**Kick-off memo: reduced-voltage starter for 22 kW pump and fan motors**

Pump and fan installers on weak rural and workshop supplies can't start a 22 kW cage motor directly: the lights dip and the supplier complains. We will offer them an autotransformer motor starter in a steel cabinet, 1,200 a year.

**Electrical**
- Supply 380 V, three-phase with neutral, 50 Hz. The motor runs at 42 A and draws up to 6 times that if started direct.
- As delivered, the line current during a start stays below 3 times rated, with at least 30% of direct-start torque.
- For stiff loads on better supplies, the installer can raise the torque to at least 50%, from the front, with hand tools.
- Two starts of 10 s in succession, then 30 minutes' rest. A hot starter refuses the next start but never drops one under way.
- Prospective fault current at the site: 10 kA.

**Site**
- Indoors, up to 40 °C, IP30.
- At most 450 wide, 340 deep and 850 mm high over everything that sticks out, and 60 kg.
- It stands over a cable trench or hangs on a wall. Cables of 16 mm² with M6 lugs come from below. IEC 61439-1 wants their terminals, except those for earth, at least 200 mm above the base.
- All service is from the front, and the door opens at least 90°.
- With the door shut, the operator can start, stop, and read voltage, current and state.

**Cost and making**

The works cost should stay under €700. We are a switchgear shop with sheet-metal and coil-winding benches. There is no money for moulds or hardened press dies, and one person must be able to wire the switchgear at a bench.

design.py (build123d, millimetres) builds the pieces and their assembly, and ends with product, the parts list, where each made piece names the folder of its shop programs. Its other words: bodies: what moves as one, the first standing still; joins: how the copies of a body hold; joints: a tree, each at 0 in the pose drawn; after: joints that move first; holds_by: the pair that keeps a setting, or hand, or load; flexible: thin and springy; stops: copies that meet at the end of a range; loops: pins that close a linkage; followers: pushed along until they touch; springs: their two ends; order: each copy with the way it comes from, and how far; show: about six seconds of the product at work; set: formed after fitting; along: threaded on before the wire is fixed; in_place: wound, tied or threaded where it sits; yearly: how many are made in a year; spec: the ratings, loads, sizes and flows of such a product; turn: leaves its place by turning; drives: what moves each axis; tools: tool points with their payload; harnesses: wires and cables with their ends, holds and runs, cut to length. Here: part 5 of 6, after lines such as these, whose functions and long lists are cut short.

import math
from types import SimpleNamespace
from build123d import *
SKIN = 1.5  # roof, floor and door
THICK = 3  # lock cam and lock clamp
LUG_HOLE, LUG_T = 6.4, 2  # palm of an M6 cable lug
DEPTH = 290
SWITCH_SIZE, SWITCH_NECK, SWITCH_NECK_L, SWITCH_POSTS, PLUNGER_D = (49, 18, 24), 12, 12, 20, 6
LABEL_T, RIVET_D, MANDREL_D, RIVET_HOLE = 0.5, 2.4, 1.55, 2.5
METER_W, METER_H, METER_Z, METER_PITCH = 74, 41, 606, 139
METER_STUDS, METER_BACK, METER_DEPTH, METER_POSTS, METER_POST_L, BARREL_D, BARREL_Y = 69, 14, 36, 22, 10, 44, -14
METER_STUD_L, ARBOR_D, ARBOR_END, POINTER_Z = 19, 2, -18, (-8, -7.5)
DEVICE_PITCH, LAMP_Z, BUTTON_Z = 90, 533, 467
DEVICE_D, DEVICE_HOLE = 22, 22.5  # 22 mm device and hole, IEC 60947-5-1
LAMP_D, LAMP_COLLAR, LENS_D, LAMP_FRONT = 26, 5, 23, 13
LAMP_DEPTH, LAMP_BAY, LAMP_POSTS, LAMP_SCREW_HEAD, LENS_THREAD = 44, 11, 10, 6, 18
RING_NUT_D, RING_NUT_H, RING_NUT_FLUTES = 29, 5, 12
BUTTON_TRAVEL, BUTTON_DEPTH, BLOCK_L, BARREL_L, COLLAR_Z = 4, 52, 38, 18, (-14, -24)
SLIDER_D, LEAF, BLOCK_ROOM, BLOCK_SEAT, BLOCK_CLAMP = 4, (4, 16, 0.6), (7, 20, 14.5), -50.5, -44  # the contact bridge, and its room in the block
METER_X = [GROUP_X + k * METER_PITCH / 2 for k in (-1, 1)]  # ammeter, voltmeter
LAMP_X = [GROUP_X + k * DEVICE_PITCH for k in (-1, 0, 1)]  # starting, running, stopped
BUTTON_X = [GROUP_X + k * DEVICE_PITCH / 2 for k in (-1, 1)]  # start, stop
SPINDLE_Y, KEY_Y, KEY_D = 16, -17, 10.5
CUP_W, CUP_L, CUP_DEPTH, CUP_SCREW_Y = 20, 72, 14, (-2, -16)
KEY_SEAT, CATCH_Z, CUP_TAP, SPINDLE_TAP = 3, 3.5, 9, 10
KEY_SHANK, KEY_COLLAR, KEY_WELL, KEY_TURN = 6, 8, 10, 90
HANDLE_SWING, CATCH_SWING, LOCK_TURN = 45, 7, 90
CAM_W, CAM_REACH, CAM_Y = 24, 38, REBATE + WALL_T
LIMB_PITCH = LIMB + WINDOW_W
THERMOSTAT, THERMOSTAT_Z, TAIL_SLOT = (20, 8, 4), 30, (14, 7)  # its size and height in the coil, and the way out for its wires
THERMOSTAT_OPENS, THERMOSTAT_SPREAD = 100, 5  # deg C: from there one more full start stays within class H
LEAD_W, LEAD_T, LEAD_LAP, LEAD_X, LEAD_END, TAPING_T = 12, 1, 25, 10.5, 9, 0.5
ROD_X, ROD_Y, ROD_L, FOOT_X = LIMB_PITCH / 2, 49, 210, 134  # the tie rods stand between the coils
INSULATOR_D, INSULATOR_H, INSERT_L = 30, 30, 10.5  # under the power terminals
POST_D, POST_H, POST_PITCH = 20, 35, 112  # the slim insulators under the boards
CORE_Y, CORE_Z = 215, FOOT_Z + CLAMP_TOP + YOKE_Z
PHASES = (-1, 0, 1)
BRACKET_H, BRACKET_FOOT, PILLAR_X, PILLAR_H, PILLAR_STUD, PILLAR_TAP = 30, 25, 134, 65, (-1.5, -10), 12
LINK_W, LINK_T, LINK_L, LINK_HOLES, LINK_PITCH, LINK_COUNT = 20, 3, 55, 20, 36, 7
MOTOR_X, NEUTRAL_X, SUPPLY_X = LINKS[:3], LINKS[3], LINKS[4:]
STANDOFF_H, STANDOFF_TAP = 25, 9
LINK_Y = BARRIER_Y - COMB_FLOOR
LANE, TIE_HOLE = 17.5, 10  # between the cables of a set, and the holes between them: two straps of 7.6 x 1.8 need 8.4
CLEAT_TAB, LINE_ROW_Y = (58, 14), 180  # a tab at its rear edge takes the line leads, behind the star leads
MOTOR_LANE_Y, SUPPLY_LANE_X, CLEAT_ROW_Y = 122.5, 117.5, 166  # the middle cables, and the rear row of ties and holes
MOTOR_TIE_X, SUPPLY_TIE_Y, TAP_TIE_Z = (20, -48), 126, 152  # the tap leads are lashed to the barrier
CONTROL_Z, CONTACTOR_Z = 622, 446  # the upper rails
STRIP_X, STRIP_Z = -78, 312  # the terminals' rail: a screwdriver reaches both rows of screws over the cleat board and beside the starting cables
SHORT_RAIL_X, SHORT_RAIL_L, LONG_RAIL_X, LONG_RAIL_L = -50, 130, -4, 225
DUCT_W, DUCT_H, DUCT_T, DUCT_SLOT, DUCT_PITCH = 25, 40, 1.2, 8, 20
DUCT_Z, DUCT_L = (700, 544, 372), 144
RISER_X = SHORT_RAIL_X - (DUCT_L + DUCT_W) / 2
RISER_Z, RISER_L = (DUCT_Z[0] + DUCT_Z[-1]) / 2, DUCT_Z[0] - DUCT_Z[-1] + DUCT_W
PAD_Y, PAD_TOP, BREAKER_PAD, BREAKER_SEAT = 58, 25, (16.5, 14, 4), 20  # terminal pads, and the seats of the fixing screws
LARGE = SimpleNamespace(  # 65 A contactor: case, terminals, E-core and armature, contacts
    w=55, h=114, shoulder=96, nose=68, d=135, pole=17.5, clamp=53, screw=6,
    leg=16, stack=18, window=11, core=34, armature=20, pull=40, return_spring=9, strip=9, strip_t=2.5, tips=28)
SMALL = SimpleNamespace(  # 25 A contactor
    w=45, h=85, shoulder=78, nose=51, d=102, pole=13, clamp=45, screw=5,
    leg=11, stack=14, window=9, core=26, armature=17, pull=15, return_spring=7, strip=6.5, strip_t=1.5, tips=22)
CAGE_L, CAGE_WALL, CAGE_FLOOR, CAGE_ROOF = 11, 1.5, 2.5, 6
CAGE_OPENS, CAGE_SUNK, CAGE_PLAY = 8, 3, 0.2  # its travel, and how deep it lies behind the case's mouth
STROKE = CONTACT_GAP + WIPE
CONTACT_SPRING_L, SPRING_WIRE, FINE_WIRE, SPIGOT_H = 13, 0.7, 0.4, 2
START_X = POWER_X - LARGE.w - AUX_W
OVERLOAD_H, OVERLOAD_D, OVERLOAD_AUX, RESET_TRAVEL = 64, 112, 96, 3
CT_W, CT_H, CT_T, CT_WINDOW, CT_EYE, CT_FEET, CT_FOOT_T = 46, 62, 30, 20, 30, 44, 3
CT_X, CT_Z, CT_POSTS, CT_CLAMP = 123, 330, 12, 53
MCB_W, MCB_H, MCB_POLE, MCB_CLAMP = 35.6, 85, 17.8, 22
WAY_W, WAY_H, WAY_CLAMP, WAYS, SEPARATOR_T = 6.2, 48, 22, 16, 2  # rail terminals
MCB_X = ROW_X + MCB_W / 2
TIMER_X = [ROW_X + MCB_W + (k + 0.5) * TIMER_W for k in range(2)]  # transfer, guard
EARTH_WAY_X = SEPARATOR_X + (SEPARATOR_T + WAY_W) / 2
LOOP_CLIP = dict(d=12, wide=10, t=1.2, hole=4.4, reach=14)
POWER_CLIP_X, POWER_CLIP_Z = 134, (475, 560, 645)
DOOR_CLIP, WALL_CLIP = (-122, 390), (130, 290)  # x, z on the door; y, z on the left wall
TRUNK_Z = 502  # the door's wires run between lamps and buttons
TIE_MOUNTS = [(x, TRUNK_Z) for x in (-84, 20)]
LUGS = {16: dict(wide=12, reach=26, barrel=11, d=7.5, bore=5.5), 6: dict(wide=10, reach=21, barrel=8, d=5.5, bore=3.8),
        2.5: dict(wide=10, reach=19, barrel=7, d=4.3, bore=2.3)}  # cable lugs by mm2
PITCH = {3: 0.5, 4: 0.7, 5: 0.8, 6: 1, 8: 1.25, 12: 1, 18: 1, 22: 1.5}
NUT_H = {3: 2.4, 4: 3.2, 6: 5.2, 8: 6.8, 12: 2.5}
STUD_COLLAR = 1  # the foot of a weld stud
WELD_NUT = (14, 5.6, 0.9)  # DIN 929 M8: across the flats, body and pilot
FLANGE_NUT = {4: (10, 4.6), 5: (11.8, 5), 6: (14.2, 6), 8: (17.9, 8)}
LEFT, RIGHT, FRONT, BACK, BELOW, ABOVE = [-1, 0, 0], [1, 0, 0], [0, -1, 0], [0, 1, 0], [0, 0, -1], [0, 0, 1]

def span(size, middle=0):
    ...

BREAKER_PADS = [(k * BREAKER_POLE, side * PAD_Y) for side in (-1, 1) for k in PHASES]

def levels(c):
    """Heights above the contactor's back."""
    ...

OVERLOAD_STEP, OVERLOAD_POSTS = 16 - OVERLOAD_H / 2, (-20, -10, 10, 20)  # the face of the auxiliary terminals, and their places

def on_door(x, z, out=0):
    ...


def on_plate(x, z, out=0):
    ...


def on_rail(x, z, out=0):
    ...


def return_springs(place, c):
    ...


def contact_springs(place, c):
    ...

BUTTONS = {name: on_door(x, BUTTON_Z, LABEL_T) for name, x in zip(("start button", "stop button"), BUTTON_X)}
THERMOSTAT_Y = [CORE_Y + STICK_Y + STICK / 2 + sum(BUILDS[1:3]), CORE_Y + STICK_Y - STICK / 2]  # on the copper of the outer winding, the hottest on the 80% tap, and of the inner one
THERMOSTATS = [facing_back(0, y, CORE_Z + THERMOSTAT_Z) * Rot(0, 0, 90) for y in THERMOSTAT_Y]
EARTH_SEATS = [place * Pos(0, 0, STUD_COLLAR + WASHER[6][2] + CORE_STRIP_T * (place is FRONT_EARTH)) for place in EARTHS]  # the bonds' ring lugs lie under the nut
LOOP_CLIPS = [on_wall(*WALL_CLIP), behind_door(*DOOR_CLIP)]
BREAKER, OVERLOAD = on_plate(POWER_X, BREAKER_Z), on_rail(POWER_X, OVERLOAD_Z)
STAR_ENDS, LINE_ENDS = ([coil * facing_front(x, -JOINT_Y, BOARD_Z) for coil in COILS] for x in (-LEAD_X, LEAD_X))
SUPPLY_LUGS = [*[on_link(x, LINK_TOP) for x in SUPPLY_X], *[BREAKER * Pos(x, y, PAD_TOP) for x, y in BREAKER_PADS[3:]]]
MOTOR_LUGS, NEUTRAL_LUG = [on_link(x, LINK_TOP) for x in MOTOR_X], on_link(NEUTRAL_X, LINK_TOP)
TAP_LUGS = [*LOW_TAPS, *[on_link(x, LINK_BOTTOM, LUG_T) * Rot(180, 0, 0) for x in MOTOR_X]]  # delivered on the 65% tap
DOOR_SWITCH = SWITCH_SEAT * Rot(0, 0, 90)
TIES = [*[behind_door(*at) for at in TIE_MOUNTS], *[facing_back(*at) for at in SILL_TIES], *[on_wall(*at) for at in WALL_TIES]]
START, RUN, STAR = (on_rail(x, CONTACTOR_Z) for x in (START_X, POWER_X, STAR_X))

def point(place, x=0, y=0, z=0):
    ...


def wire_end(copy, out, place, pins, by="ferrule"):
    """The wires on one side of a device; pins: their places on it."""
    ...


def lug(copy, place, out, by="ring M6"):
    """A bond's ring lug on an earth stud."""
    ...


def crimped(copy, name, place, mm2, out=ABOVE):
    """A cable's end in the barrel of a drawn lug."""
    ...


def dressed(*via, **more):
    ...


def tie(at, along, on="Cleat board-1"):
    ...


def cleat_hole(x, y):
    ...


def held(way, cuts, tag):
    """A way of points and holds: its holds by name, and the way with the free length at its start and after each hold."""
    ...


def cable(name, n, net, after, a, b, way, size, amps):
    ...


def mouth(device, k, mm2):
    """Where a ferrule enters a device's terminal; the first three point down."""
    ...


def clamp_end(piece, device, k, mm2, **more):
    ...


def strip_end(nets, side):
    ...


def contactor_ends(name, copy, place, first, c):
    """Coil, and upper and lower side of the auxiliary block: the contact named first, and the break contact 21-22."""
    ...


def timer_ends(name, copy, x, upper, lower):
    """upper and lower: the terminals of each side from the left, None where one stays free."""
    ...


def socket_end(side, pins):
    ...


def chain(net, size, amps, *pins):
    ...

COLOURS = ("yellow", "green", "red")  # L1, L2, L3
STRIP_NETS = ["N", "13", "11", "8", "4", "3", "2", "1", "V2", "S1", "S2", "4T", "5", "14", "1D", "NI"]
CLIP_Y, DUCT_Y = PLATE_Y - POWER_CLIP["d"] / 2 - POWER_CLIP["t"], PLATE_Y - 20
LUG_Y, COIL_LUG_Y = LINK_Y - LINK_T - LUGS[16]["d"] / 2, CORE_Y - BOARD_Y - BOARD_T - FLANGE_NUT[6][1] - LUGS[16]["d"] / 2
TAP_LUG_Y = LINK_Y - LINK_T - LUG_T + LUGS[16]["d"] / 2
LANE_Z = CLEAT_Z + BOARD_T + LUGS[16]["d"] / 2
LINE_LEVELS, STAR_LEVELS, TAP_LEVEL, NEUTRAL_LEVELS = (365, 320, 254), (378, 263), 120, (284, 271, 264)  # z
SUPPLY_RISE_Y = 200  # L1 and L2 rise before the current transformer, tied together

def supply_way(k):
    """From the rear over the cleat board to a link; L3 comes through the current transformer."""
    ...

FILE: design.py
def motor_way(k):
    (x, rear, _), link, y = mouth("overload", k + 1, 16), MOTOR_X[k + 1], MOTOR_LANE_Y - k * LANE
    ties = [tie([at, y, LANE_Z], LEFT) for at in MOTOR_TIE_X if at > link]
    return [[x, rear, LANE_Z], tie([x, CLEAT_ROW_Y, LANE_Z], FRONT), [x, y, LANE_Z], *ties, [link, y, LANE_Z], [link, LUG_Y, LANE_Z + 3]]


def line_way(k):
    (x, y, _), joint, (high, middle, low) = mouth("start", k + 1, 16), point(LINE_ENDS[k + 1], z=LUGS[16]["d"] / 2), LINE_LEVELS
    return [[x, y, high], [x, LINE_ROW_Y, middle], cleat_hole(x, LINE_ROW_Y), [x, LINE_ROW_Y, low], [*joint[:2], low]]


def star_way(k):
    """It crosses to the line leads above the rail terminals, whose screws it would hide."""
    (x, y, _), joint, hole, (high, low) = mouth("star", k + 1, 6), point(STAR_ENDS[k + 1], z=LUGS[6]["d"] / 2), START_X + k * SMALL.pole, STAR_LEVELS
    return [[x, y, high], [hole, CLEAT_ROW_Y, high], cleat_hole(hole, CLEAT_ROW_Y), [hole, CLEAT_ROW_Y, low], [*joint[:2], low if k else low - 15]]


def tap_way(k):
    """Its square bends give the slack to reach the 80% tap."""
    stud, link = k * LIMB_PITCH - LEAD_X, MOTOR_X[k + 1]
    return [[stud, COIL_LUG_Y, TAP_LEVEL], [link, TAP_LUG_Y, TAP_LEVEL], tie([link, TAP_LUG_Y + 0.3, TAP_TIE_Z], ABOVE, "Terminal barrier-1")]


POWER_CUTS = {  # free lengths by phase, from hold to hold
    "Supply": ((86, 40, 123), (86, 40, 109), (237, 40, 96)), "Motor lead": ((79, 45, 68, 154), (79, 80, 68, 100), (79, 114, 114)),
    "Line lead": ((118, 97), (118, 72), (118, 118)), "Star lead": ((193, 123), (193, 65), (193, 107)), "Tap lead": ((124, 22), (146, 22), (183, 22))}
SUPPLY_WAYS = [held(supply_way(k), cuts, f"L{k + 2} tie") for k, cuts in zip(PHASES, POWER_CUTS["Supply"])]
SUPPLY = {
    "name": "Supply", "after": "Supply lug-1",
    "ends": {**{f"X{k}": crimped(f"Terminal link-{k + 4}", f"Supply lug-{k}", SUPPLY_LUGS[k - 1], 16) for k in (1, 2, 3)},
             **{f"QF{k}": crimped("Main breaker pads-1", f"Supply lug-{k + 3}", SUPPLY_LUGS[k + 2], 16) for k in (1, 2, 3)}},
    "holds": {**{f"clip{k}": {"by": f"Cable clip liner-{k}", "at": [POWER_CLIP_X, CLIP_Y, z], "along": ABOVE} for k, z in enumerate(POWER_CLIP_Z, 1)},
              **{name: hold for holds, _ in SUPPLY_WAYS for name, hold in holds.items()},
              "pair": {"at": [SUPPLY_LANE_X - LANE / 2, SUPPLY_RISE_Y, 345], "along": ABOVE}, "low": {"at": [POWER_CLIP_X, CLIP_Y - 1, 450], "along": ABOVE},
              "high": {"at": [POWER_CLIP_X + 1, CLIP_Y - 3, 680], "along": ABOVE}},
    "runs": [dressed("low", 25, "clip1", 85, [POWER_CLIP_X, CLIP_Y - 1, 518], "clip2", 85, [POWER_CLIP_X, CLIP_Y - 1, 602], "clip3", 35, "high", cover="ties"),
             dressed("low", 132, [POWER_CLIP_X, CLIP_Y - 4, 430], [110, SUPPLY_RISE_Y, 372], "pair", cover="ties"),
             *[dressed(start, *via, f"X{k}") for k, (start, (_, via)) in enumerate(zip(("pair", "pair", "low"), SUPPLY_WAYS), 1)],
             dressed("high", 182, [138, 240, 705], [130, 226, 735], [40, 243, 737], "QF1"), dressed("high", 147, [130, 264, 737], [65, 246, 737], "QF2"),
             dressed("high", 115, [128, 245, 733], [90, 244, 733], "QF3")],
    "wires": [[f"L{k}", f"X{k}.1", f"QF{k}.1", f"16 mm2 {colour}", 42] for k, colour in enumerate(COLOURS, 1)]}

# Tap, line and star cables carry 241, 193 and 66 A at most, for two starts of 15 s: that takes them from 40 C to 79, 65 and 60 C, and their silicone bears 180.
POWER = [harness for n, (k, colour) in enumerate(zip(PHASES, COLOURS), 1) for harness in (
    cable("Line lead", n, f"T{n}", "Tie rod nut-5", clamp_end("Line contactor terminals", "start", k + 1, 16, after="Cleat board-1"),
          crimped(f"Line lead-{n}", f"Line lug-{n}", LINE_ENDS[n - 1], 16), line_way(k), f"16 mm2 {colour} silicone", 55),
    cable("Star lead", n, f"Y{n}", "Tie rod nut-5", clamp_end("Star contactor terminals", "star", k + 1, 6, after="Cleat board-1"),
          crimped(f"Star lead-{n}", f"Star lug-{n}", STAR_ENDS[n - 1], 6), star_way(k), f"6 mm2 {colour} silicone", 19),
    cable("Tap lead", n, f"M{n}", "Tap lug-4", crimped(f"Coil terminal back nut-{2 * n - 1}", f"Tap lug-{n}", TAP_LUGS[n - 1], 16),
          crimped(f"Terminal link-{n}", f"Tap lug-{n + 3}", TAP_LUGS[n + 2], 16, BELOW), tap_way(k), f"16 mm2 {colour} silicone", 68),
    cable("Motor lead", n, f"M{n}", "Motor lug-1", clamp_end("Overload cage", "overload", k + 1, 16),
          crimped(f"Terminal link-{n}", f"Motor lug-{n}", MOTOR_LUGS[n - 1], 16), motor_way(k), f"16 mm2 {colour}", 42))]

NEUTRAL_END = strip_end(["NI"], -1)
NEUTRAL = {
    "name": "Neutral", "after": "Neutral lug-1", "ends": {"link": crimped("Terminal link-4", "Neutral lug-1", NEUTRAL_LUG, 2.5), "strip": NEUTRAL_END},
    "runs": [dressed("link", 253, [NEUTRAL_X, LINK_Y - LINK_T - LUG_T, NEUTRAL_LEVELS[0]], [NEUTRAL_X, 70, NEUTRAL_LEVELS[0]], [-4, 82, NEUTRAL_LEVELS[1]], [-42, 130, NEUTRAL_LEVELS[1]],
                     [-42, 195, NEUTRAL_LEVELS[1]], [-38, 225, NEUTRAL_LEVELS[2]], [*NEUTRAL_END["at"][:2], NEUTRAL_LEVELS[2]], "strip")],
    "wires": [["N", "link.1", "strip.NI", "2.5 mm2 blue", 1]]}

# For each duct, from the riser onward: the x of a slot (None: the open end), and the ends whose wires leave there
DROPS = [
    [(-90, "QF2t"), (-70, "KT1t"), (-30, "KT2t"), (-10, "KAt")],
    [(-90, "QF2b", "KM2t"), (-70, "KM2c"), (-50, "KT1b"), (-30, "KT2b", "KM1t"), (-10, "KAb", "KM1c", "L1", "L2"), (10, "KM3t", "KM3c")],
    [(-110, "XA"), (-90, "XB", "KM2b"), (-70, "XC"), (-50, "XD"), (-30, "XE", "KM1b"), (None, "KM3b", "FR", "CT")],
]

CONTROL_ENDS = {
    **{f"L{k}": clamp_end("Line contactor terminals", "start", k + 2, 1.5) for k in (1, 2)},
    **{f"QF2{tag}": wire_end("Control breaker-1", [0, 0, side], on_rail(MCB_X, CONTROL_Z), {pin: (x, side * MCB_H / 2, MCB_CLAMP) for pin, x in zip(pins, span(MCB_POLE))})
       for tag, side, pins in (("t", 1, "13"), ("b", -1, "24"))},
    **timer_ends("KT1", "Timer-1", TIMER_X[0], ("A1", "15", None), (None, "18", "A2")), **timer_ends("KT2", "Guard timer-1", TIMER_X[1], ("A1", "15", "27"), ("28", "16", "A2")),
    "KAt": socket_end(1, {"12": (0, 1), "22": (1, 1), "34": (2, 0)}), "KAb": socket_end(-1, {"11": (0, 1), "21": (1, 1), "31": (2, 1), "A1": (0, 0), "A2": (3, 0)}),
    **contactor_ends("KM1", "Line contactor-1", START, ("13", "14"), LARGE), **contactor_ends("KM2", "Star contactor-1", STAR, ("31", "32"), SMALL),
    **contactor_ends("KM3", "Line contactor-2", RUN, (), LARGE),
    "FR": wire_end("Overload relay-1", BELOW, OVERLOAD, {pin: (x, OVERLOAD_STEP, OVERLOAD_AUX) for pin, x in zip(("95", "96"), OVERLOAD_POSTS)}),
    "CT": wire_end("Current transformer-1", ABOVE, on_plate(CT_X, CT_Z), {pin: (x, CT_T / 2, CT_CLAMP) for pin, x in zip(("S1", "S2"), span(CT_POSTS))}),
    "XA": strip_end(STRIP_NETS[:4], 1), "XB": strip_end(STRIP_NETS[4:8], 1), "XC": strip_end(STRIP_NETS[8:11], 1), "XD": strip_end(STRIP_NETS[11:], 1),
    "XE": wire_end("Earth terminal clamps-1", ABOVE, on_rail(EARTH_WAY_X, STRIP_Z), {"PE": (0, WAY_H / 2, WAY_CLAMP)}),
}
OPEN_END = SHORT_RAIL_X + DUCT_L / 2
PAST_DUCT = {"L1": [[-12, DUCT_Y - 12, 520]], "KM3t": [[14, DUCT_Y - 4, 520], [30, DUCT_Y - 6, 514]], "KM3c": [[16, DUCT_Y + 4, 523], [52, DUCT_Y + 4, 526]], "KM3b": [[OPEN_END + 5, DUCT_Y - 4, 379]],
             "FR": [[OPEN_END + 4, DUCT_Y - 5, 366], [30, 215, 330], [33, 180, 308]], "CT": [[60, DUCT_Y + 6, 372], [98, DUCT_Y + 2, 372], [110, 226, 372]]}

CONTROL_CUTS = dict(  # free length to each breakout and end from the breakout before it
    duct11=224, duct12=20, duct13=40, duct21=67, duct22=20, duct23=20, duct24=20, duct25=20, duct26=20, duct31=150, duct32=20, duct33=20, duct34=20, duct35=20, duct36=52,
    CT=142, FR=135, KAb=38, KAt=53, KM1b=40, KM1c=41, KM1t=60, KM2b=39, KM2c=54, KM2t=60, KM3b=41, KM3c=85, KM3t=69,
    KT1b=37, KT1t=39, KT2b=37, KT2t=37, QF2b=34, QF2t=34, XA=36, XB=35, XC=34, XD=34, XE=34, L1=61, L2=60)


def ducted():
    """Breakouts and runs of the control wiring: up the riser, along each duct, and out by the slots."""
    holds, runs = {"riser": {"at": [RISER_X, DUCT_Y, DUCT_Z[1] - 35], "along": ABOVE}}, []
    for row, (z, drops) in enumerate(zip(DUCT_Z, DROPS), 1):
        last, duct, corner = "riser", "Riser duct-1", [[RISER_X, DUCT_Y, z]]
        for k, (slot, *ends) in enumerate(drops, 1):
            if len(ends) > 1 or k < len(drops):
                holds[name := f"duct{row}{k}"] = {"at": [(OPEN_END if slot is None else slot) - 8, DUCT_Y + k % 2, z], "along": RIGHT}
                runs.append(dressed(last, CONTROL_CUTS[name], *corner, name, **{"in": duct}))
                last, duct, corner = name, f"Duct-{row}", []
            for end in ends:
                via = [] if slot is None else [[slot, DUCT_Y, z + math.copysign(DUCT_W / 2, CONTROL_ENDS[end]["at"][2] - z)]]
                runs.append(dressed(last, CONTROL_CUTS[end], *via, *PAST_DUCT.get(end, []), end))
    return {"holds": holds, "runs": runs}


RED, BLUE, METERING = "0.75 mm2 red", "0.75 mm2 blue", "1.5 mm2 black"
CONTROL = {
    "name": "Control", "after": "Duct screw-1", "ends": CONTROL_ENDS, **ducted(),
    "wires": [
        *chain("L1", METERING, 1, "L1.1", "QF2t.1"), *chain("L2", METERING, 0.1, "L2.1", "QF2t.3"),
        *chain("S1", METERING, 3, "CT.S1", "XC.S1"), *chain("S2", METERING, 3, "CT.S2", "XC.S2"), ["S2>PE", "XC.S2", "XE.PE", "1.5 mm2 green-yellow", 0],
        *chain("N", BLUE, 0.5, "XA.N", "XD.NI", "KM2c.A2", "KM1c.A2", "KM3c.A2", "KAb.A2", "KT2b.A2", "KT1b.A2"),
        *[wire for net, *pins in (
            ("1", "QF2b.2", "XB.1", "XD.1D"), ("V2", "QF2b.4", "XC.V2"), ("14", "FR.95", "XD.14", "KM2t.31"), ("2", "FR.96", "XB.2"), ("3", "XB.3", "KM1t.13", "KAb.31", "KT1t.15", "KT2t.27"),
            ("4", "XB.4", "XD.4T"), ("5", "XD.5", "KM1b.14", "KT2t.A1", "KT2b.28", "KT2t.15"), ("6", "KT2b.16", "KM3t.21"), ("7", "KM3b.22", "KAb.11", "KT1t.A1"),
            ("8", "KAt.12", "KM1c.A1", "KM2c.A1", "XA.8"), ("9", "KAt.34", "KT1b.18", "KM1t.21", "KAb.A1"), ("10", "KM1b.22", "KM2b.22"),
            ("11", "KM3c.A1", "KM2t.21", "XA.11"), ("12", "KM2b.32", "KAb.21"), ("13", "KAt.22", "XA.13")) for wire in chain(net, RED, 0.5, *pins)]]}

CLIP_EYE = STUD_COLLAR + LOOP_CLIP["t"] + LOOP_CLIP["d"] / 2
TRUNK_Y, BLOCK_Y = SKIN + 10, -BLOCK_CLAMP - LABEL_T
DOOR_WIRING = {
    "name": "Door", "after": "Clip nut-2",
    "ends": {
        **{name: {**strip_end(nets, -1), "after": "@door"} for name, nets in (("XA", STRIP_NETS[:4]), ("XB", STRIP_NETS[4:8]), ("XC", STRIP_NETS[8:11]))},
        **{name: {**wire_end(f"Meter terminals-{k}", BELOW, on_door(x, METER_Z), {pin: (u, BARREL_Y, -METER_DEPTH - 2) for pin, u in zip("12", span(METER_POSTS))}, "ring M4"), "row": BACK}
           for k, (name, x) in enumerate(zip(("PA", "PV"), METER_X), 1)},
        **{f"HL{k}": wire_end(f"Lamp terminals-{k}", BACK, on_door(x, LAMP_Z), {pin: (u, -4, LAMP_BAY - LAMP_DEPTH - 4) for pin, u in zip("12", span(LAMP_POSTS))}) for k, x in enumerate(LAMP_X, 1)},
        **{f"SB{k}{tag}": wire_end(f"Contact block-{k}", [0, 0, side], on_door(x, BUTTON_Z), {"1": (0, side * BLOCK_L / 2, -BLOCK_Y)})
           for k, x in enumerate(BUTTON_X, 1) for tag, side in (("t", 1), ("b", -1))}},
    "holds": {
        "fan": {"at": [-138, 215, 270], "along": RIGHT},
        "wall": {"by": "Loop clip-1", "at": point(LOOP_CLIPS[0], z=CLIP_EYE), "along": FRONT, "after": "@door"},
        "door": {"by": "Loop clip-2", "at": point(LOOP_CLIPS[1], z=CLIP_EYE), "along": ABOVE},
        "low": {"at": [DOOR_CLIP[0], TRUNK_Y, 420], "along": ABOVE}, "buttons": {"at": [BUTTON_X[0] - 14, BLOCK_Y, 428], "along": RIGHT},
        **{f"tie{k}": {"tie": f"Tie mount-{k}", "at": [x, TRUNK_Y, z], "along": RIGHT} for k, (x, z) in enumerate(TIE_MOUNTS, 1)},
        **{name: {"at": [x, TRUNK_Y + 1, TRUNK_Z], "along": RIGHT} for name, x in (("left", -62), ("middle", -6), ("right", 44))}},
    "runs": [
        *[dressed(end, length, "fan") for end, length in (("XA", 44), ("XB", 61), ("XC", 80))], {"via": ["fan", 120, [-178, 195, 280], "wall"], "cover": "spiral"},
        {"via": ["wall", 220, [-165, 72, 284], [-127, 33, 322], "door"], "cover": "spiral"},
        dressed("door", 30, "low"), dressed("low", 84, [-100, 30, 432], "buttons"), dressed("buttons", 22, "SB1b"), dressed("buttons", 112, [BUTTON_X[1] - 14, BLOCK_Y, 428], "SB2b"),
        dressed("low", 103, [DOOR_CLIP[0], TRUNK_Y, 475], "tie1", cover="spiral"), dressed("tie1", 22, "left", 56, "middle", 26, "tie2", 25, "right"),
        dressed("left", 83, [-58, 40, 503], [-72, 62, 516], "HL1"), dressed("left", 90, [-52, 30, 520], "PA"), dressed("left", 50, [-42, 30, 504], "SB1t"),
        dressed("middle", 74, [6, 35, 503], [9, 60, 514], "HL2"),
        dressed("right", 43, [56, 28, 506], "SB2t"), dressed("right", 98, [70, 28, 520], "PV"), dressed("right", 104, [90, 28, 502], [99, 60, 514], "HL3")],
    "wires": [
        *chain("S1", f"{METERING} flex", 3, "XC.S1", "PA.1"), *chain("S2", f"{METERING} flex", 3, "XC.S2", "PA.2"), *chain("N", f"{BLUE} flex", 0.1, "XA.N", "HL1.2", "HL2.2", "HL3.2"),
        *[wire for net, *pins in (("1", "XB.1", "PV.1"), ("V2", "XC.V2", "PV.2"), ("2", "XB.2", "SB2t.1"), ("3", "XB.3", "SB1b.1", "SB2b.1"), ("4", "XB.4", "SB1t.1"),
                                  ("8", "XA.8", "HL1.1"), ("11", "XA.11", "HL2.1"), ("13", "XA.13", "HL3.1")) for wire in chain(net, f"{RED} flex", 0.5, *pins)]]}

TIE_EYE = 7.5  # from the foot of a tie mount to the middle of two wires
THERMOSTAT_TAILS = {pin: (-THERMOSTAT[0] / 2, y, THERMOSTAT[2] / 2) for pin, y in zip("12", span(THERMOSTAT[1] / 2))}
HOT_WIRE = "0.5 mm2 white silicone"
SWITCHES = [
    {"name": "Thermal switches", "after": "Tie rod nut-5",
     "ends": {**{f"ST{k}": wire_end(f"Thermal switch-{k}", ABOVE, place, THERMOSTAT_TAILS, "lead") for k, place in enumerate(THERMOSTATS, 1)},
              "X": {**strip_end(["4T", "5"], -1), "after": "Plate nut-1"}},
     "holds": {"coil": {"at": [-20, 268, 208], "along": LEFT}, "rod": tie([-ROD_X, CORE_Y + ROD_Y + 6, 207], LEFT, "Tie rod-2")},
     "runs": [*[dressed(f"ST{k}", length, [0, y + THERMOSTAT[2] / 2, 208], "coil") for k, (length, y) in enumerate(zip((50, 54), THERMOSTAT_Y), 1)],
              dressed("coil", 22, "rod", 205, [-120, 268, 207], [-120, 250, 244], [-85, 249, 250], [-58, 249, 254], "X", cover="sleeve")],
     "wires": [["4", "ST1.1", "X.4T", HOT_WIRE, 0.5], ["15", "ST1.2", "ST2.1", HOT_WIRE, 0.5], ["5", "ST2.2", "X.5", HOT_WIRE, 0.5]]},
    {"name": "Door switch", "after": "Plate nut-1",
     "ends": {"SQ": wire_end("Door switch-1", BELOW, DOOR_SWITCH, {pin: (-SWITCH_SIZE[0] / 2, y, 5 - SWITCH_SIZE[2]) for pin, y in zip("12", span(SWITCH_SIZE[1] / 2))}),
              "X": strip_end(["14", "1D"], -1)},
     "holds": {f"tie{k}": tie(point(TIES[k - 1], z=TIE_EYE), way, f"Tie mount-{k}") for k, way in enumerate((LEFT, LEFT, ABOVE, ABOVE), 3)},
     "runs": [dressed("SQ", 109, [118, 46, 34], [66, 38, 36], "tie3", 150, [-45, 34, 36], "tie4", 183, [-178, 40, 30], [-190, 120, 24], "tie5", 137, [-190, 151, 120], "tie6",
                      234, [-186, 162, 214], [-160, 208, 232], [-128, 218, 250], [-70, 222, 252], [-45, 246, 258], "X", cover="sleeve")],
     "wires": [["1", "SQ.1", "X.1D", RED, 0.5], ["14", "SQ.2", "X.14", RED, 0.5]]}]

BOND, FRAME_BOND = "4 mm2 green-yellow flex", "6 mm2 green-yellow flex"
EARTHING = [
    {"name": "Core and plate bonds", "after": "Plate nut-1",
     "ends": {"wall": lug("Earth washer-2", EARTH_SEATS[1], FRONT), "front": lug("Core strip-1", EARTH_SEATS[4], LEFT), "rear": lug("Earth washer-3", EARTH_SEATS[2], FRONT),
              "strip": wire_end("Earth terminal clamps-1", BELOW, on_rail(EARTH_WAY_X, STRIP_Z), {"1": (0, -WAY_H / 2, WAY_CLAMP)})},
     "runs": [dressed("wall", 145, [-193, 160, 238], [-115, 160, 238], "front"), dressed("front", 131, [-102, 168, 238], [-102, 204, 238], [-64, 222, 238], "rear"),
              dressed("rear", 95, [-54, 232, 238], [-26, 232, 240], [EARTH_WAY_X, 249, 255], "strip")],
     "wires": [*chain("PE", FRAME_BOND, 0, "wall.1", "front.1", "rear.1"), ["PE", "rear.1", "strip.1", "2.5 mm2 green-yellow", 0]]},
    {"name": "Door bond", "after": "Clip nut-2",
     "ends": {"wall": {**lug("Earth washer-1", EARTH_SEATS[0], BELOW), "after": "@door"}, "door": lug("Earth washer-4", EARTH_SEATS[3], BELOW)},
     "runs": [["wall", 200, [-170, 50, 530], [-128, 22, 555], "door"]], "wires": [["PE", "wall.1", "door.1", BOND, 0]]}]

HARNESSES = [SUPPLY, *POWER, NEUTRAL, CONTROL, DOOR_WIRING, *SWITCHES, *EARTHING]


# ---------------------------------------------------------------- Product

def made(material, finish, *names):
    return {name: {"folder": name.lower().replace(" ", "_"), "material": material, "finish": finish} for name in names}


def standard(bought, *names):
    return {name: {"bought": bought} for name in names}


def unit(bought, *parts):
    """A bought unit; each part is its name, material, finish, grams and threads."""
    return {name: {"bought": bought, "material": material, "finish": finish, "grams": grams, **({"threads": threads} if threads else {})}
            for name, material, finish, grams, *threads in parts}


def thread(male, d, z0, z1, x=0, y=0):
    return {"male": male, "d": d, "pitch": PITCH[d], "from": [x, y, z0], "to": [x, y, z1]}


def cage_thread(c):
    return thread(False, c.screw, c.strip_t + CAGE_OPENS + CAGE_ROOF, c.strip_t + CAGE_OPENS)


def contactor(bought, kind, c, grams):
    name = f"{kind} contactor"
    parts = [(name, NYLON, CASE), (f"{name} cover", "BMC", CASE), (f"{name} terminals", "mild steel", ZINC), (f"{name} contacts", TIPPED, "copper"),
             (f"{name} arc plates", "mild steel", ZINC), (f"{name} core", CORE_STEEL, "blackened steel"), (f"{name} bobbin", NYLON, BLACK), (f"{name} coil", "copper winding", "copper"),
             (f"{name} armature", CORE_STEEL, "blackened steel"), (f"{name} carrier", NYLON, "blue plastic"), (f"{name} bridges", TIPPED, "copper"),
             (f"{kind} return spring", *SPRING), (f"{kind} contact spring", *SPRING)]
    return unit(bought, *[(*part, mass, *([cage_thread(c)] if part[0].endswith("terminals") else [])) for part, mass in zip(parts, grams)])


def lamp_threads(male, length):
    return [thread(male, 3, LAMP_BAY - LAMP_DEPTH, LAMP_BAY - LAMP_DEPTH + length, x) for x in span(LAMP_POSTS)]


def weld_studs(d, length, grams, *names):
    return unit(f"weld stud M{d} x {length}, ISO 13918 PT, steel 4.8, copper plated", *[(name, "mild steel S235", "copper plated steel", grams, thread(True, d, 2, length)) for name in names])


def flange_nuts(d, grams, *names):
    return unit(f"serrated flange nut M{d}, class 8, zinc plated, DIN 6923", *[(name, "steel, class 8", ZINC, grams, thread(False, d, 0, FLANGE_NUT[d][1])) for name in names])


def insulators(d, high, grams, *names):
    return unit(f"busbar insulator {high} high M6, {d} across",
                *[(name, "BMC with brass inserts", "red plastic", grams, thread(False, 6, high, high - INSERT_L), thread(False, 6, 0, INSERT_L)) for name in names])


def each(name, last, first=1):
    return [f"{name}-{k}" for k in range(first, last + 1)]


def joined(copies, other, how):
    return [[copy, other, how] for copy in copies]


def put(copies, way=None, travel=40):
    return {"put": [copies] if isinstance(copies, str) else copies, **({"from": way, "travel": travel} if way else {})}


def brought(copies, *path):
    """In through the door's opening; the path runs from the place outward."""
    return {"put": copies, "path": [*path, [0, -DEPTH, 0]]}


def hinge(name, on, place, axis, travel, **more):
    return {"name": name, "type": "hinge", "on": on, "moves": name, "at": list(place.position), "axis": axis, "range": travel, **more}


def push(name, on, place, travel):
    return {"name": name, "type": "slide", "on": on, "moves": name, "at": list(place.position), "axis": BACK, "range": [0, travel]}


def spring(copy, seat, other, place, length):
    """A coil spring that stands on the z axis of place, between two bodies."""
    return {"copy": copy, "from": [seat, point(place)], "to": [other, point(place, z=length)]}


def spring_names(kind, k, job, count):
    return each(f"{kind} {job} spring", count * k, count * (k - 1) + 1)


def contactor_springs(name, kind, k, place, c):
    length = levels(c).armature - levels(c).bobbin[1]
    return [*[spring(copy, "cabinet", f"{name} contactor", at, length) for copy, at in zip(spring_names(kind, k, "return", 2), return_springs(place, c))],
            *[spring(copy, f"{name} bridges", f"{name} contactor", at, CONTACT_SPRING_L) for copy, at in zip(spring_names(kind, k, "contact", 3), contact_springs(place, c))]]


def bracket_steps(k, way):
    return [{"group": f"bracket {k}", "steps": [put(f"Wall bracket-{k}"), put(f"Bracket nut-{k}", BACK)]}, put(f"@bracket {k}", way, 60)]


def coil_steps(k):
    """Wound on the former. Each lead, with its lug or stud on, is brazed to the wire between reel and coil, 150 clear of the coil, and is wound in cold;
    so are the duct's sticks, and in the centre coil both thermal switches."""
    steps = [put(f"Coil former-{k}")]
    for lead, end, layer in zip(LEADS, lead_ends(k), coil_layers(k)):
        if lead == "Low tap lead":
            steps.append(put(each("Duct stick", 2 * k, 2 * k - 1) + ["Thermal switch-2"] * (k == 2), BACK))
        if layer == "Centre wrap-1":
            steps.append(put("Thermal switch-1", BACK))
        steps += [{"group": f"{lead} {k}", "steps": [put(f"{lead}-{k}"), put(end, FRONT if "lug" in end else BACK, 60)]}, put(f"@{lead} {k}", FRONT),
                  {"put": [layer], "in_place": "wound"}]
    return [*steps, {"put": [f"{lead} tape-{k}" for lead in LEADS], "in_place": "wound"}, put(each("Coil packer", 2 * k, 2 * k - 1), BACK, 90),
            *[put(f"Coil {ring}-{n}", way) for ring in ("cheek", "cushion") for n, way in ((2 * k - 1, BELOW), (2 * k, ABOVE))]]


def lead_ends(k):
    """What is brazed on each of a coil's leads."""
    return [f"Star lug-{k}", *each("Coil terminal bolt", 2 * k, 2 * k - 1), f"Line lug-{k}"]


def coil_layers(k):
    return [*[f"{layer} winding-{k}" for layer in ("Inner", "Middle", "Outer")], ("Coil wrap-1", "Centre wrap-1", "Coil wrap-2")[k - 1]]


def clamp_steps(k, clamp, way, rear, *welded):
    def pair(name, skip=0):
        return each(name, skip + 2 * k, skip + 2 * k - 1)

    def sideways(name, out):
        return [brought([copy], [0, -out, 0], [x, 0, 0]) for copy, x in zip(pair(name), span(80))]

    washers = ("Insulating washer", "Yoke washer")
    return [{"group": clamp, "steps": [put(f"{clamp}-1"), *welded, put(pair("Insulator stud"), BACK), put(pair("Board insulator"), FRONT)]}, put(f"@{clamp}", way, 60),
            put(rear, BACK), put(pair("Bolt sleeve"), BACK, 90),
            *[step for name in washers for step in sideways(name, 10)], *[put(pair(name, 4), BACK) for name in washers],
            put(pair("Yoke bolt"), BACK, 120), *sideways("Yoke nut", 18)]


def move(seconds, joints):
    return {"move": joints, "seconds": seconds}


def tightened(name, last, first):
    return [put(each(f"{name} {part}", last, first), FRONT) for part in ("washer", "nut")]


LEADS = ("Star lead", "Low tap lead", "High tap lead", "Line lead")
SIDES = ("Left side-1", "Right side-1")
LIMBS = ["Core limb-1", "Centre limb-1", "Core limb-2"]
BAR_COLOURS = ("#e0b81c plastic", "#1f8a45 plastic", "#c0281e plastic")
GREY, ZINC, CASE, BLACK = "#a9aca9 paint", "zinc steel", "light grey plastic", "black plastic"
NYLON, CORE_STEEL, TIPPED, SPRING = "PA6-GF30 V0", "electrical steel M400-50A", "copper with silver tin oxide tips", ("stainless spring steel 301", "stainless steel")
LOCK_PARTS = ["Lock housing-1", "Lock spindle-1", "Lock handle-1", "Lock barrel-1", "Lock catch-1", "Handle spring-1", "Catch spring-1"]
BLOCK_PARTS = ("Contact block", "Button contacts", "Button slider", "Button bridge", "Button bridge spring")
RIVET = "blind rivet 2.4 x 6, dome, aluminium, as set in a stack of 2"
RIVETS = [[f"Blind rivet {part}-{k}" for part in ("body", "mandrel")] for k in range(1, 5)]
METERS = [[f"Meter {part}-{k}" for part in ("case", "dial", "glass", "terminals")] for k in (1, 2)]
LENSES = {"Yellow": "#f59f0a", "Green": "#0a8250", "Red": "#94082a"}
LAMPS = [[f"Lamp body-{k}", f"{colour} lens-1", f"Lamp terminals-{k}"] for k, colour in enumerate(LENSES, 1)]
CONTROL_ROW = [["End stop-1"], ["Control breaker-1", "Control breaker toggle-1"], ["Timer-1", "Timer dial-1"], ["Guard timer-1", "Guard timer dial-1"], ["Relay socket-1"], ["End stop-2"]]
STRIP_ROW = [["End stop-3"], *map(list, zip(each("Rail terminal", WAYS), each("Rail terminal clamps", WAYS))), ["Separator-1"], ["Earth terminal-1", "Earth terminal clamps-1"], ["End stop-4"]]
CONTACTORS = {"star": ("Star", 1, STAR, SMALL), "start": ("Line", 1, START, LARGE), "run": ("Line", 2, RUN, LARGE)}
CONTACTOR_PARTS = ("", " cover", " contacts", " arc plates", " core", " bobbin", " coil", " armature", " carrier", " bridges")
CONTACTOR_ROW = [["End stop-5"], *[[*[f"{kind} contactor{part}-{k}" for part in CONTACTOR_PARTS], *each(f"{kind} contactor terminals", 6 * k, 6 * k - 5),
                                    *spring_names(kind, k, "return", 2), *spring_names(kind, k, "contact", 3)] for kind, k, _, _ in CONTACTORS.values()], ["End stop-6"]]
UNLOCKED = {"lock barrel": KEY_TURN, "lock catch": CATCH_SWING}
RELEASED = {**UNLOCKED, "lock handle": HANDLE_SWING}
START_AND_STOP = [  # run up on the taps, open transition, run on the line, stop
    move(0.2, {"start button": BUTTON_TRAVEL, "start contactor": STROKE, "star contactor": STROKE, "ammeter": 80}), move(0.5, {"start button": 0, "ammeter": 55}),
    move(0.1, {"start contactor": 0, "star contactor": 0}), move(0.1, {"run contactor": STROKE, "ammeter": 65}), move(0.3, {"ammeter": 40}),
    move(0.2, {"stop button": BUTTON_TRAVEL, "run contactor": 0, "ammeter": 0}), move(0.1, {"stop button": 0})]

product = {
    "name": "Autotransformer motor starter cabinet, 22 kW",
    "yearly": 1200,
    "pieces": {
        **made("steel DC01", GREY, "Left side", "Right side", "Back", "Roof", "Floor", "Door", "Bearer", "Wall bracket", "Stay lug", "Stay rail", "Switch plate"),
        **made("mild steel S235", GREY, "Hinge knuckle"),
        **made("structural steel S355", GREY, "Hinge lug"), **made("structural steel S355", ZINC, "Lock cam", "Lock clamp"),
        **made("free-cutting steel 11SMnPb30", ZINC, "Hinge pin", "Stay pin", "Sliding pin"), **made("spring steel", ZINC, "Stay spring"),
        **made("steel DC01", ZINC, "Stay arm", "Upper clamp", "Lower clamp"),
        **made("galvanised steel DX51D", ZINC, "Mounting plate", "Gland plate", "Cable bracket", "Terminal bearer"),
        **made("mild steel S235", ZINC, "Plate spacer"),
        **made("foam", "black rubber", "Door gasket", "Gland gasket"),  # closed-cell EPDM
        **made("rubber EPDM", "black rubber", "Damping pad"),
        **made("aluminium 1050-H14", "#1d2a78 paint", "Nameplate", "Legend plate"),
        **made(CORE_STEEL, "#2b2b2b paint", "Core limb", "Centre limb", "Core yoke"),
        **made("copper winding", "copper", "Inner winding", "Middle winding", "Outer winding"),
        **made("insulation winding", "#c98a2b plastic", "Coil wrap", "Centre wrap"),
        **made("filament-wound GRP", "#8a6a2b plastic", "Coil former"), **made("pultruded GRP", "#e6e1cf plastic", "Duct stick"),  # both in class H resin, 180 C
        **made("mica sheet", "#b9b4a6 plastic", "Coil cheek"), **made("aramid paper", "#e9dfc0 plastic", "Coil packer"),  # silicone-bonded mica, and rigid pressboard, 220 C
        **made("silicone", "#b5482f rubber", "Coil cushion"),  # closed-cell sponge
        **made("G10 laminate", "#c9b45a plastic", "Bolt sleeve"),
        **made("GPO-3 laminate", "#8f2f22 plastic", "Terminal board", "Lead cleat", "Link comb", "Terminal barrier", "Cleat board", "Bridge brace"),
        **made("copper ETP", "tin", "Star lead", "Low tap lead", "High tap lead", "Line lead", "Terminal link", "Earth bar", "Core strip"), **made("copper ETP", BLACK, "Star bar"),
        **{name: entry for k, colour in enumerate(BAR_COLOURS, 1) for name, entry in made("copper ETP", colour, f"Feeder bar L{k}", f"Bridge bar L{k}").items()},
        **made("PC V0", "clear", "Terminal shroud", "Supply cover", "Bar cover"),

        **unit("analogue panel meter 74 x 41, rear mounted, class 2.5 (ammeter 75/5 A with a threefold overload scale, voltmeter 450 V)",
               ("Meter bezel", "ABS", BLACK, 6, *[thread(True, 3, -SKIN, -METER_STUD_L, x) for x in span(METER_STUDS)]),
               ("Meter case", "ABS V0", "white plastic", 80), ("Meter dial", "aluminium", "#dcdde8 paint", 6), ("Meter glass", "glass", "clear", 12),
               ("Meter pointer", "aluminium", "black paint", 0.1),
               ("Meter terminals", "brass", "brass", 4, *[thread(True, 4, -METER_DEPTH - 2, -METER_DEPTH - METER_POST_L, x, BARREL_Y) for x in span(METER_POSTS)])),
        **unit("snap-on terminal cover for a panel meter, barrel 44", ("Meter cover", "PC V0", "clear", 8)),
        **unit("signal lamp 22 mm, LED, 230 V AC, collar 26, finger-safe screw terminals",
               ("Lamp body", "PA6", BLACK, 11, thread(True, DEVICE_D, 0, -27), thread(False, LENS_THREAD, LAMP_COLLAR, 0.5), *lamp_threads(False, 6)),
               ("Lamp terminals", ZINC, ZINC, 2.4, *lamp_threads(True, 4)), ("Lamp nut", "PA6", BLACK, 2, thread(False, DEVICE_D, 0, RING_NUT_H)),
               *[(f"{colour} lens", "PC", f"{shade} plastic", 3, thread(True, LENS_THREAD, LAMP_COLLAR, 1)) for colour, shade in LENSES.items()]),
        **unit("industrial push button 22 mm, momentary, flush, spring return (start 1 NO, stop 1 NC)",
               ("Button barrel", "zinc", "chrome", 22, thread(True, DEVICE_D, -1, COLLAR_Z[0])), ("Button nut", "PA6", "grey plastic", 2, thread(False, DEVICE_D, 0, RING_NUT_H)),
               ("Start button", "PC", "#07502f plastic", 4), ("Stop button", "PC", "#6e0620 plastic", 4), ("Button spring", *SPRING, 0.7),
               ("Contact block", "PA6", "grey plastic", 15), ("Button contacts", "silver-plated brass", "silver", 3.5), ("Button slider", "PA6", BLACK, 0.3),
               ("Button bridge", "silver-plated brass", "silver", 0.3), ("Button bridge spring", *SPRING, 0.1)),
        **unit("flush cabinet lock 25 x 76 with sprung pop-out handle, catch and key barrel",
               ("Lock housing", "zinc", "zinc", 85, *[thread(False, 4, -CUP_DEPTH, CUP_TAP - CUP_DEPTH, 0, y) for y in CUP_SCREW_Y]),
               ("Lock spindle", "zinc", "zinc", 16, thread(False, 5, 0.2 - CAM_Y - THICK, SPINDLE_TAP - CAM_Y, 0, SPINDLE_Y)),
               ("Lock handle", "zinc", "zinc", 21), ("Lock barrel", "brass", "blackened steel", 4), ("Lock catch", "zinc", "zinc", 6),
               ("Handle spring", *SPRING, 0.1), ("Catch spring", *SPRING, 0.05)),
        **unit("moulded-case breaker 3-pole 63 A 25 kA, 125 A frame",
               ("Main breaker", "BMC", "dark grey plastic", 604), ("Main breaker toggle", NYLON, BLACK, 8),
               ("Main breaker pads", "silver-plated copper", "silver", 44, *[thread(False, 6, PAD_TOP, PAD_TOP - BREAKER_PAD[2], x, y) for x, y in BREAKER_PADS])),
        **unit("terminal cover for a 125 A frame breaker, long, with phase barriers", ("Long terminal cover", "PC V0", "clear", 28)),
        **unit("terminal cover for a 125 A frame breaker, short", ("Short terminal cover", "PC V0", "clear", 15)),
        **unit("door interlock switch, sprung plunger that pulls out for service, M12 neck, 1 NO, 250 V 5 A",
               ("Door switch", NYLON, BLACK, 38, thread(True, SWITCH_NECK, 0, SWITCH_NECK_L)), ("Door switch plunger", "stainless steel 303", "stainless steel", 7)),
        **unit("panel nut M12 x 1, 14 across flats, brass, nickel plated", ("Door switch nut", "brass", "nickel", 1.2, thread(False, SWITCH_NECK, 0, NUT_H[SWITCH_NECK]))),
        **contactor("contactor 3-pole 65 A, solenoid coil 220 V AC, spring return, 1 NO + 1 NC", "Line", LARGE, (220, 85, 9.5, 93, 24, 168, 9, 120, 109, 30, 26, 0.6, 0.5)),
        **contactor("contactor 3-pole 25 A, solenoid coil 220 V AC, spring return, 2 NC", "Star", SMALL, (115, 40, 8.3, 29, 9, 70, 5, 52, 49, 15, 9, 0.4, 0.3)),
        **unit("thermal overload relay 37 to 50 A, class 10, phase-loss sensitive, plug-in",
               ("Overload relay", NYLON, CASE, 290), ("Overload terminals", "copper, tinned", "tin", 15), ("Overload cage", "mild steel", ZINC, 9.5, cage_thread(LARGE)),
               ("Overload dial", NYLON, "white plastic", 1), ("Overload reset", NYLON, "blue plastic", 1)),
        **unit("circuit breaker 2-pole C6 400 V 10 kA", ("Control breaker", NYLON, CASE, 132), ("Control breaker toggle", NYLON, "blue plastic", 4)),
        **unit("on-delay timer relay 1 to 15 s, 220 V AC, 1 changeover", ("Timer", NYLON, CASE, 110), ("Timer dial", NYLON, "blue plastic", 1)),
        **unit("on-delay timer relay 3 to 30 s, 220 V AC, 1 NO + 1 NC", ("Guard timer", NYLON, CASE, 110), ("Guard timer dial", NYLON, "blue plastic", 1)),
        **unit("plug-in relay 14 blade, 4 changeover, coil 220 V AC, with rail socket", ("Relay socket", NYLON, BLACK, 55), ("Auxiliary relay", "PC", "#d9a441 plastic", 35)),
        **unit("screw-clamp feed-through terminal for 35 mm rail, 4 mm2, 32 A", ("Rail terminal", NYLON, "grey plastic", 5.2), ("Rail terminal clamps", "tinned brass", "tin", 3.5)),
        **unit("rail earth terminal 4 mm2", ("Earth terminal", NYLON, "#7fb026 plastic", 5.2), ("Earth terminal clamps", "tinned brass", "tin", 7)),
        **unit("separator plate for rail terminals", ("Separator", NYLON, "grey plastic", 4)),
        **unit("screw-clamp end stop for 35 mm rail", ("End stop", NYLON, "grey plastic", 9)),
        **unit("current transformer 75/5, window 20, with feet", ("Current transformer", "PC V0 with iron and copper", BLACK, 200)),
        **unit(f"bimetal winding thermostat {THERMOSTAT_OPENS} C, opens when hot, 250 V 5 A, insulated, with leads", ("Thermal switch", "PBT-GF30", "white plastic", 3)),
        **unit(f"DIN rail 35 x 7.5, slotted, {SHORT_RAIL_L} long", ("Short rail", "steel", ZINC, 45)),
        **unit(f"DIN rail 35 x 7.5, slotted, {LONG_RAIL_L} long", ("Long rail", "steel", ZINC, 79)),
        **unit(f"slotted wiring duct 25 x 40 with lid, {DUCT_L} long", ("Duct", "PVC", "grey plastic", 18), ("Duct lid", "PVC", "grey plastic", 7)),
        **unit(f"slotted wiring duct 25 x 40 with lid, {RISER_L} long", ("Riser duct", "PVC", "grey plastic", 41), ("Riser lid", "PVC", "grey plastic", 18)),
        **insulators(INSULATOR_D, INSULATOR_H, 33.4, "Terminal insulator"), **insulators(POST_D, POST_H, 20, "Board insulator", "Cleat post"),
        **unit("female hexagon standoff M4 x 25, 8 across flats, glass-filled nylon",
               ("Cover standoff", NYLON, BLACK, 1.6, thread(False, 4, 0, STANDOFF_TAP), thread(False, 4, STANDOFF_H, STANDOFF_H - STANDOFF_TAP))),
        **unit("insulating washer 8.2 x 18 x 2, glass-epoxy", ("Insulating washer", "G10 laminate", "#c9b45a plastic", 0.7)),
        **unit("insulating washer 6.4 x 12 x 4, glass-epoxy", ("Lead cleat spacer", "G10 laminate", "#c9b45a plastic", 0.6)),
        "Hole plug": {"bought": "hole plug 10 mm, flat head 13, panel 0.8 to 3.2", "material": "pa6", "finish": "grey plastic", "grams": 0.4, "flexible": True},
        "Grommet": {"bought": "rubber grommet, blind, for a 40 mm hole, 40 x 32, 2 mm panel", "material": "rubber", "finish": "black rubber", "grams": 7.8, "flexible": True},
        "Loop clip": {"bought": "nylon P-clip 12 mm, 10 wide, M4, black", "material": "pa6", "finish": BLACK, "grams": 1, "flexible": True},
        **unit("cushioned steel cable clamp for a 15 mm bundle, 12 wide, M5", ("Cable clip", "mild steel", ZINC, 7), ("Cable clip liner", "rubber EPDM", "black rubber", 1.1)),
        "Entry clip": {"bought": "nylon P-clip 22 mm, 12 wide, M5, black", "material": "pa6", "finish": BLACK, "grams": 2.05, "flexible": True},
        **{f"{lead} tape": {"bought": "silicone-coated glass cloth tape 9 x 0.25, self-adhesive, class H", "material": "silicone", "finish": "white plastic", "grams": 0.5}
           for lead in (*LEADS, "Star joint", "Line joint")},
        **unit("self-adhesive cable tie mount 19 x 19", ("Tie mount", "PA6", "white plastic", 0.8)),
        **unit(f"male-female hexagon standoff M6 x {PILLAR_H} + 10, 10 across flats, brass", ("Shroud pillar", "brass", "brass", 47.5, thread(True, 6, *PILLAR_STUD), thread(False, 6, PILLAR_H, PILLAR_H - PILLAR_TAP))),
        "Blind rivet body": {"bought": RIVET, "material": "aluminium AlMg3.5", "finish": "aluminium", "grams": 0.08, "set": True},
        "Blind rivet mandrel": {"bought": RIVET, "material": "mild steel", "finish": ZINC, "grams": 0.1},
        **unit("brass washer 5.3 x 10 x 1", *[(name, "brass", "brass", 0.5) for name in ("Thrust washer", "Stay washer")]),
        **unit("brass hexagon bolt M6 x 25, DIN 933", ("Coil terminal bolt", "brass", "brass", 8, thread(True, 6, 0, -25))),
        **unit("brass flange nut M6, plain, DIN 6923", ("Coil terminal back nut", "brass", "brass", 4.1, thread(False, 6, 0, FLANGE_NUT[6][1]))),
        **{name: {"bought": f"bare ring terminal {mm2} mm2, M6, long palm", "material": "copper, tinned", "finish": "tin", "grams": grams}
           for name, mm2, grams in (("Supply lug", 16, 5.3), ("Motor lug", 16, 5.3), ("Tap lug", 16, 5.3), ("Neutral lug", 2.5, 2.4))},
        **{name: {"bought": f"bare ring terminal {mm2} mm2, M6, long palm, unplated", "material": "copper", "finish": "copper", "grams": grams}
           for name, mm2, grams in (("Line lug", 16, 5.3), ("Star lug", 6, 2.7))},
        **unit("conical washer DIN 6796 M6", *[(name, "spring steel", ZINC, 1.4) for name in ("Coil terminal washer", "Link washer", "Link screw washer", "Pad washer", "Earth bar washer")]),
        **unit("spring lock washer M4, DIN 127 B, 4.1 x 7.6 x 0.9", ("Lock screw washer", "spring steel", ZINC, 0.2)),
        **unit("spring lock washer M5, DIN 127 B, 5.1 x 9.2 x 1.2", ("Cam lock washer", "spring steel", ZINC, 0.4)),
        **unit("large washer M6, 18 x 1.6, ISO 7093, zinc plated", *[(name, "mild steel", ZINC, 2.8) for name in ("Shroud washer", "Yoke washer")]),
        **unit("hexagon weld nut M8, DIN 929, plain steel", ("Lifting nut", "mild steel S235", GREY, 5.3, thread(False, 8, -WELD_NUT[2], WELD_NUT[1]))),
        **weld_studs(4, 10, 0.9, "Clip stud"), **weld_studs(5, 16, 2.2, "Gland stud"), **weld_studs(6, 16, 3, "Earth stud"),
        **weld_studs(8, 20, 6.7, "Foot stud"), **weld_studs(8, 30, 9.8, "Plate stud", "Main earth stud"),
        **flange_nuts(4, 1.5, "Clip nut", "Meter terminal nut"), **flange_nuts(5, 2.1, "Gland plate nut", "Entry clip nut"),
        **flange_nuts(6, 3.8, "Earth nut", "Yoke nut", "Tie rod nut"), **flange_nuts(8, 7.9, "Plate nut", "Main earth nut"),
        **standard("ISO7045 M4x8", "Rail screw", "Duct screw", "Current transformer screw", "Bar cover screw"), **standard("ISO7045 M4x10", "Cover screw"), **standard("ISO7045 M4x12", "Lock screw"),
        **standard("ISO7045 M5x10", "Cam screw", "Cable clip screw"), **standard("ISO7045 M5x25", "Breaker screw"),
        **standard("ISO7045 M6x12", "Board screw", "Insulator screw", "Shroud screw", "Pad screw", "Cleat screw"), **standard("ISO7045 M6x20", "Lead cleat screw"),
        **standard("ISO4017 M5x12", "Entry clip screw"), **standard("ISO4017 M6x16", "Link screw"), **standard("STUD M6x20", "Link stud", "Earth bar stud"),
        **standard("ISO4017 M6x80", "Yoke bolt"), "Blanking screw": {"bought": "ISO4026 M8x8", "finish": ZINC},
        **standard("ISO4026 M6x12", "Line terminal screw"), **standard("ISO4026 M5x12", "Star terminal screw"),
        **standard("ISO4032 M3", "Meter nut"), **standard("ISO4032 M6", "Coil terminal nut", "Link nut", "Earth bar nut"),
        **standard("ISO7089 M4", "Bar cover washer"), **standard("ISO7089 M5", "Cam washer", "Entry clip washer", "Gland washer"), **standard("ISO7089 M8", "Foot washer"), **standard("ISO7040 M8", "Foot nut"), **standard("ISO7089 M6", "Earth washer"),
        **standard(f"ROD M6x{ROD_L}", "Tie rod"), **standard("CLINCH M6", "Bracket nut"), **standard("STUD M6x12", "Insulator stud"), **standard("DIN6799 4", "Hinge clip", "Stay clip"),
    },

    "bodies": {
        "cabinet": ["Back-1"],
        "door": ["Door-1", *each("Hinge knuckle", 2), "Door gasket-1", "Nameplate-1", *sum(RIVETS, []),
                 *sum(METERS, []), *each("Meter bezel", 2), *each("Meter nut", 4), *each("Meter terminal nut", 4), *each("Meter cover", 2), *sum(LAMPS, []), *each("Lamp nut", 3),
                 *each("Legend plate", 2), *each("Button barrel", 2), *each("Button nut", 2), *each("Contact block", 2),
                 *each("Button contacts", 2), *each("Button spring", 2), *each("Button bridge spring", 2), "Catch spring-1", "Lock housing-1", "Lock clamp-1", *each("Lock screw washer", 2), *each("Lock screw", 2),
                 *each("Tie mount", len(TIE_MOUNTS)), "Earth stud-4", "Earth washer-4", "Earth nut-4", "Clip stud-2", "Loop clip-2", "Clip nut-2", "Stay lug-1"],
        "door stay": ["Stay arm-1", *each("Stay washer", 3), "Stay pin-1", "Sliding pin-1", "Stay spring-1", *each("Stay clip", 2)], "door switch": ["Door switch plunger-1"],
        "lock catch": ["Lock catch-1"], "lock cam": ["Lock spindle-1", "Lock cam-1", "Cam washer-1", "Cam lock washer-1", "Cam screw-1", "Handle spring-1"],
        "lock handle": ["Lock handle-1"], "lock barrel": ["Lock barrel-1"],
        **{name: [f"{name.capitalize()}-1", f"Button slider-{k}", f"Button bridge-{k}"] for k, name in enumerate(BUTTONS, 1)}, "ammeter": ["Meter pointer-1"], "voltmeter": ["Meter pointer-2"],
        "main breaker": ["Main breaker toggle-1"], "control breaker": ["Control breaker toggle-1"],
        **{f"{name} contactor": [f"{kind} contactor carrier-{k}", f"{kind} contactor armature-{k}"] for name, (kind, k, _, _) in CONTACTORS.items()},
        **{f"{name} bridges": [f"{kind} contactor bridges-{k}"] for name, (kind, k, _, _) in CONTACTORS.items()},
        "transfer time": ["Timer dial-1"], "guard time": ["Guard timer dial-1"], "overload setting": ["Overload dial-1"], "overload reset": ["Overload reset-1"],
    },  # hinge and stay pins turn freely in their eyes, and a button's slider only follows its stem
    "joins": [
        *[[end, wall, "weld"] for end in ("Roof-1", "Floor-1") for wall in (*SIDES, "Back-1")],  # spot welded flanges; mitres and bend reliefs are closed by MIG and ground flush
        *joined(SIDES, "Back-1", "weld"), *[[f"Wall bracket-{k}", side, "weld"] for k, side in enumerate(SIDES, 1)], ["Stay lug-1", "Door-1", "weld"],  # spot welds
        *joined(each("Lifting nut", 2), "Roof-1", "weld"),  # projection welds
        *joined([*each("Bearer", 2), "Stay rail-1"], "Floor-1", "weld"), ["Switch plate-1", "Stay rail-1", "weld"],  # spot welds
        *joined(each("Hinge lug", 4), SIDES[0], "weld"), *joined(each("Hinge knuckle", 2), "Door-1", "weld"),  # TIG, on a rod that lines up the eyes
        *joined(each("Plate stud", 4), "Back-1", "weld"), *joined([*each("Earth stud", 2), "Clip stud-1"], SIDES[0], "weld"),  # all studs by capacitor discharge
        *joined([*each("Gland stud", 6), *each("Main earth stud", 2)], "Floor-1", "weld"), *joined(["Earth stud-4", "Clip stud-2"], "Door-1", "weld"),
        ["Earth stud-3", "Upper clamp-2", "weld"], ["Earth stud-5", "Upper clamp-1", "weld"],
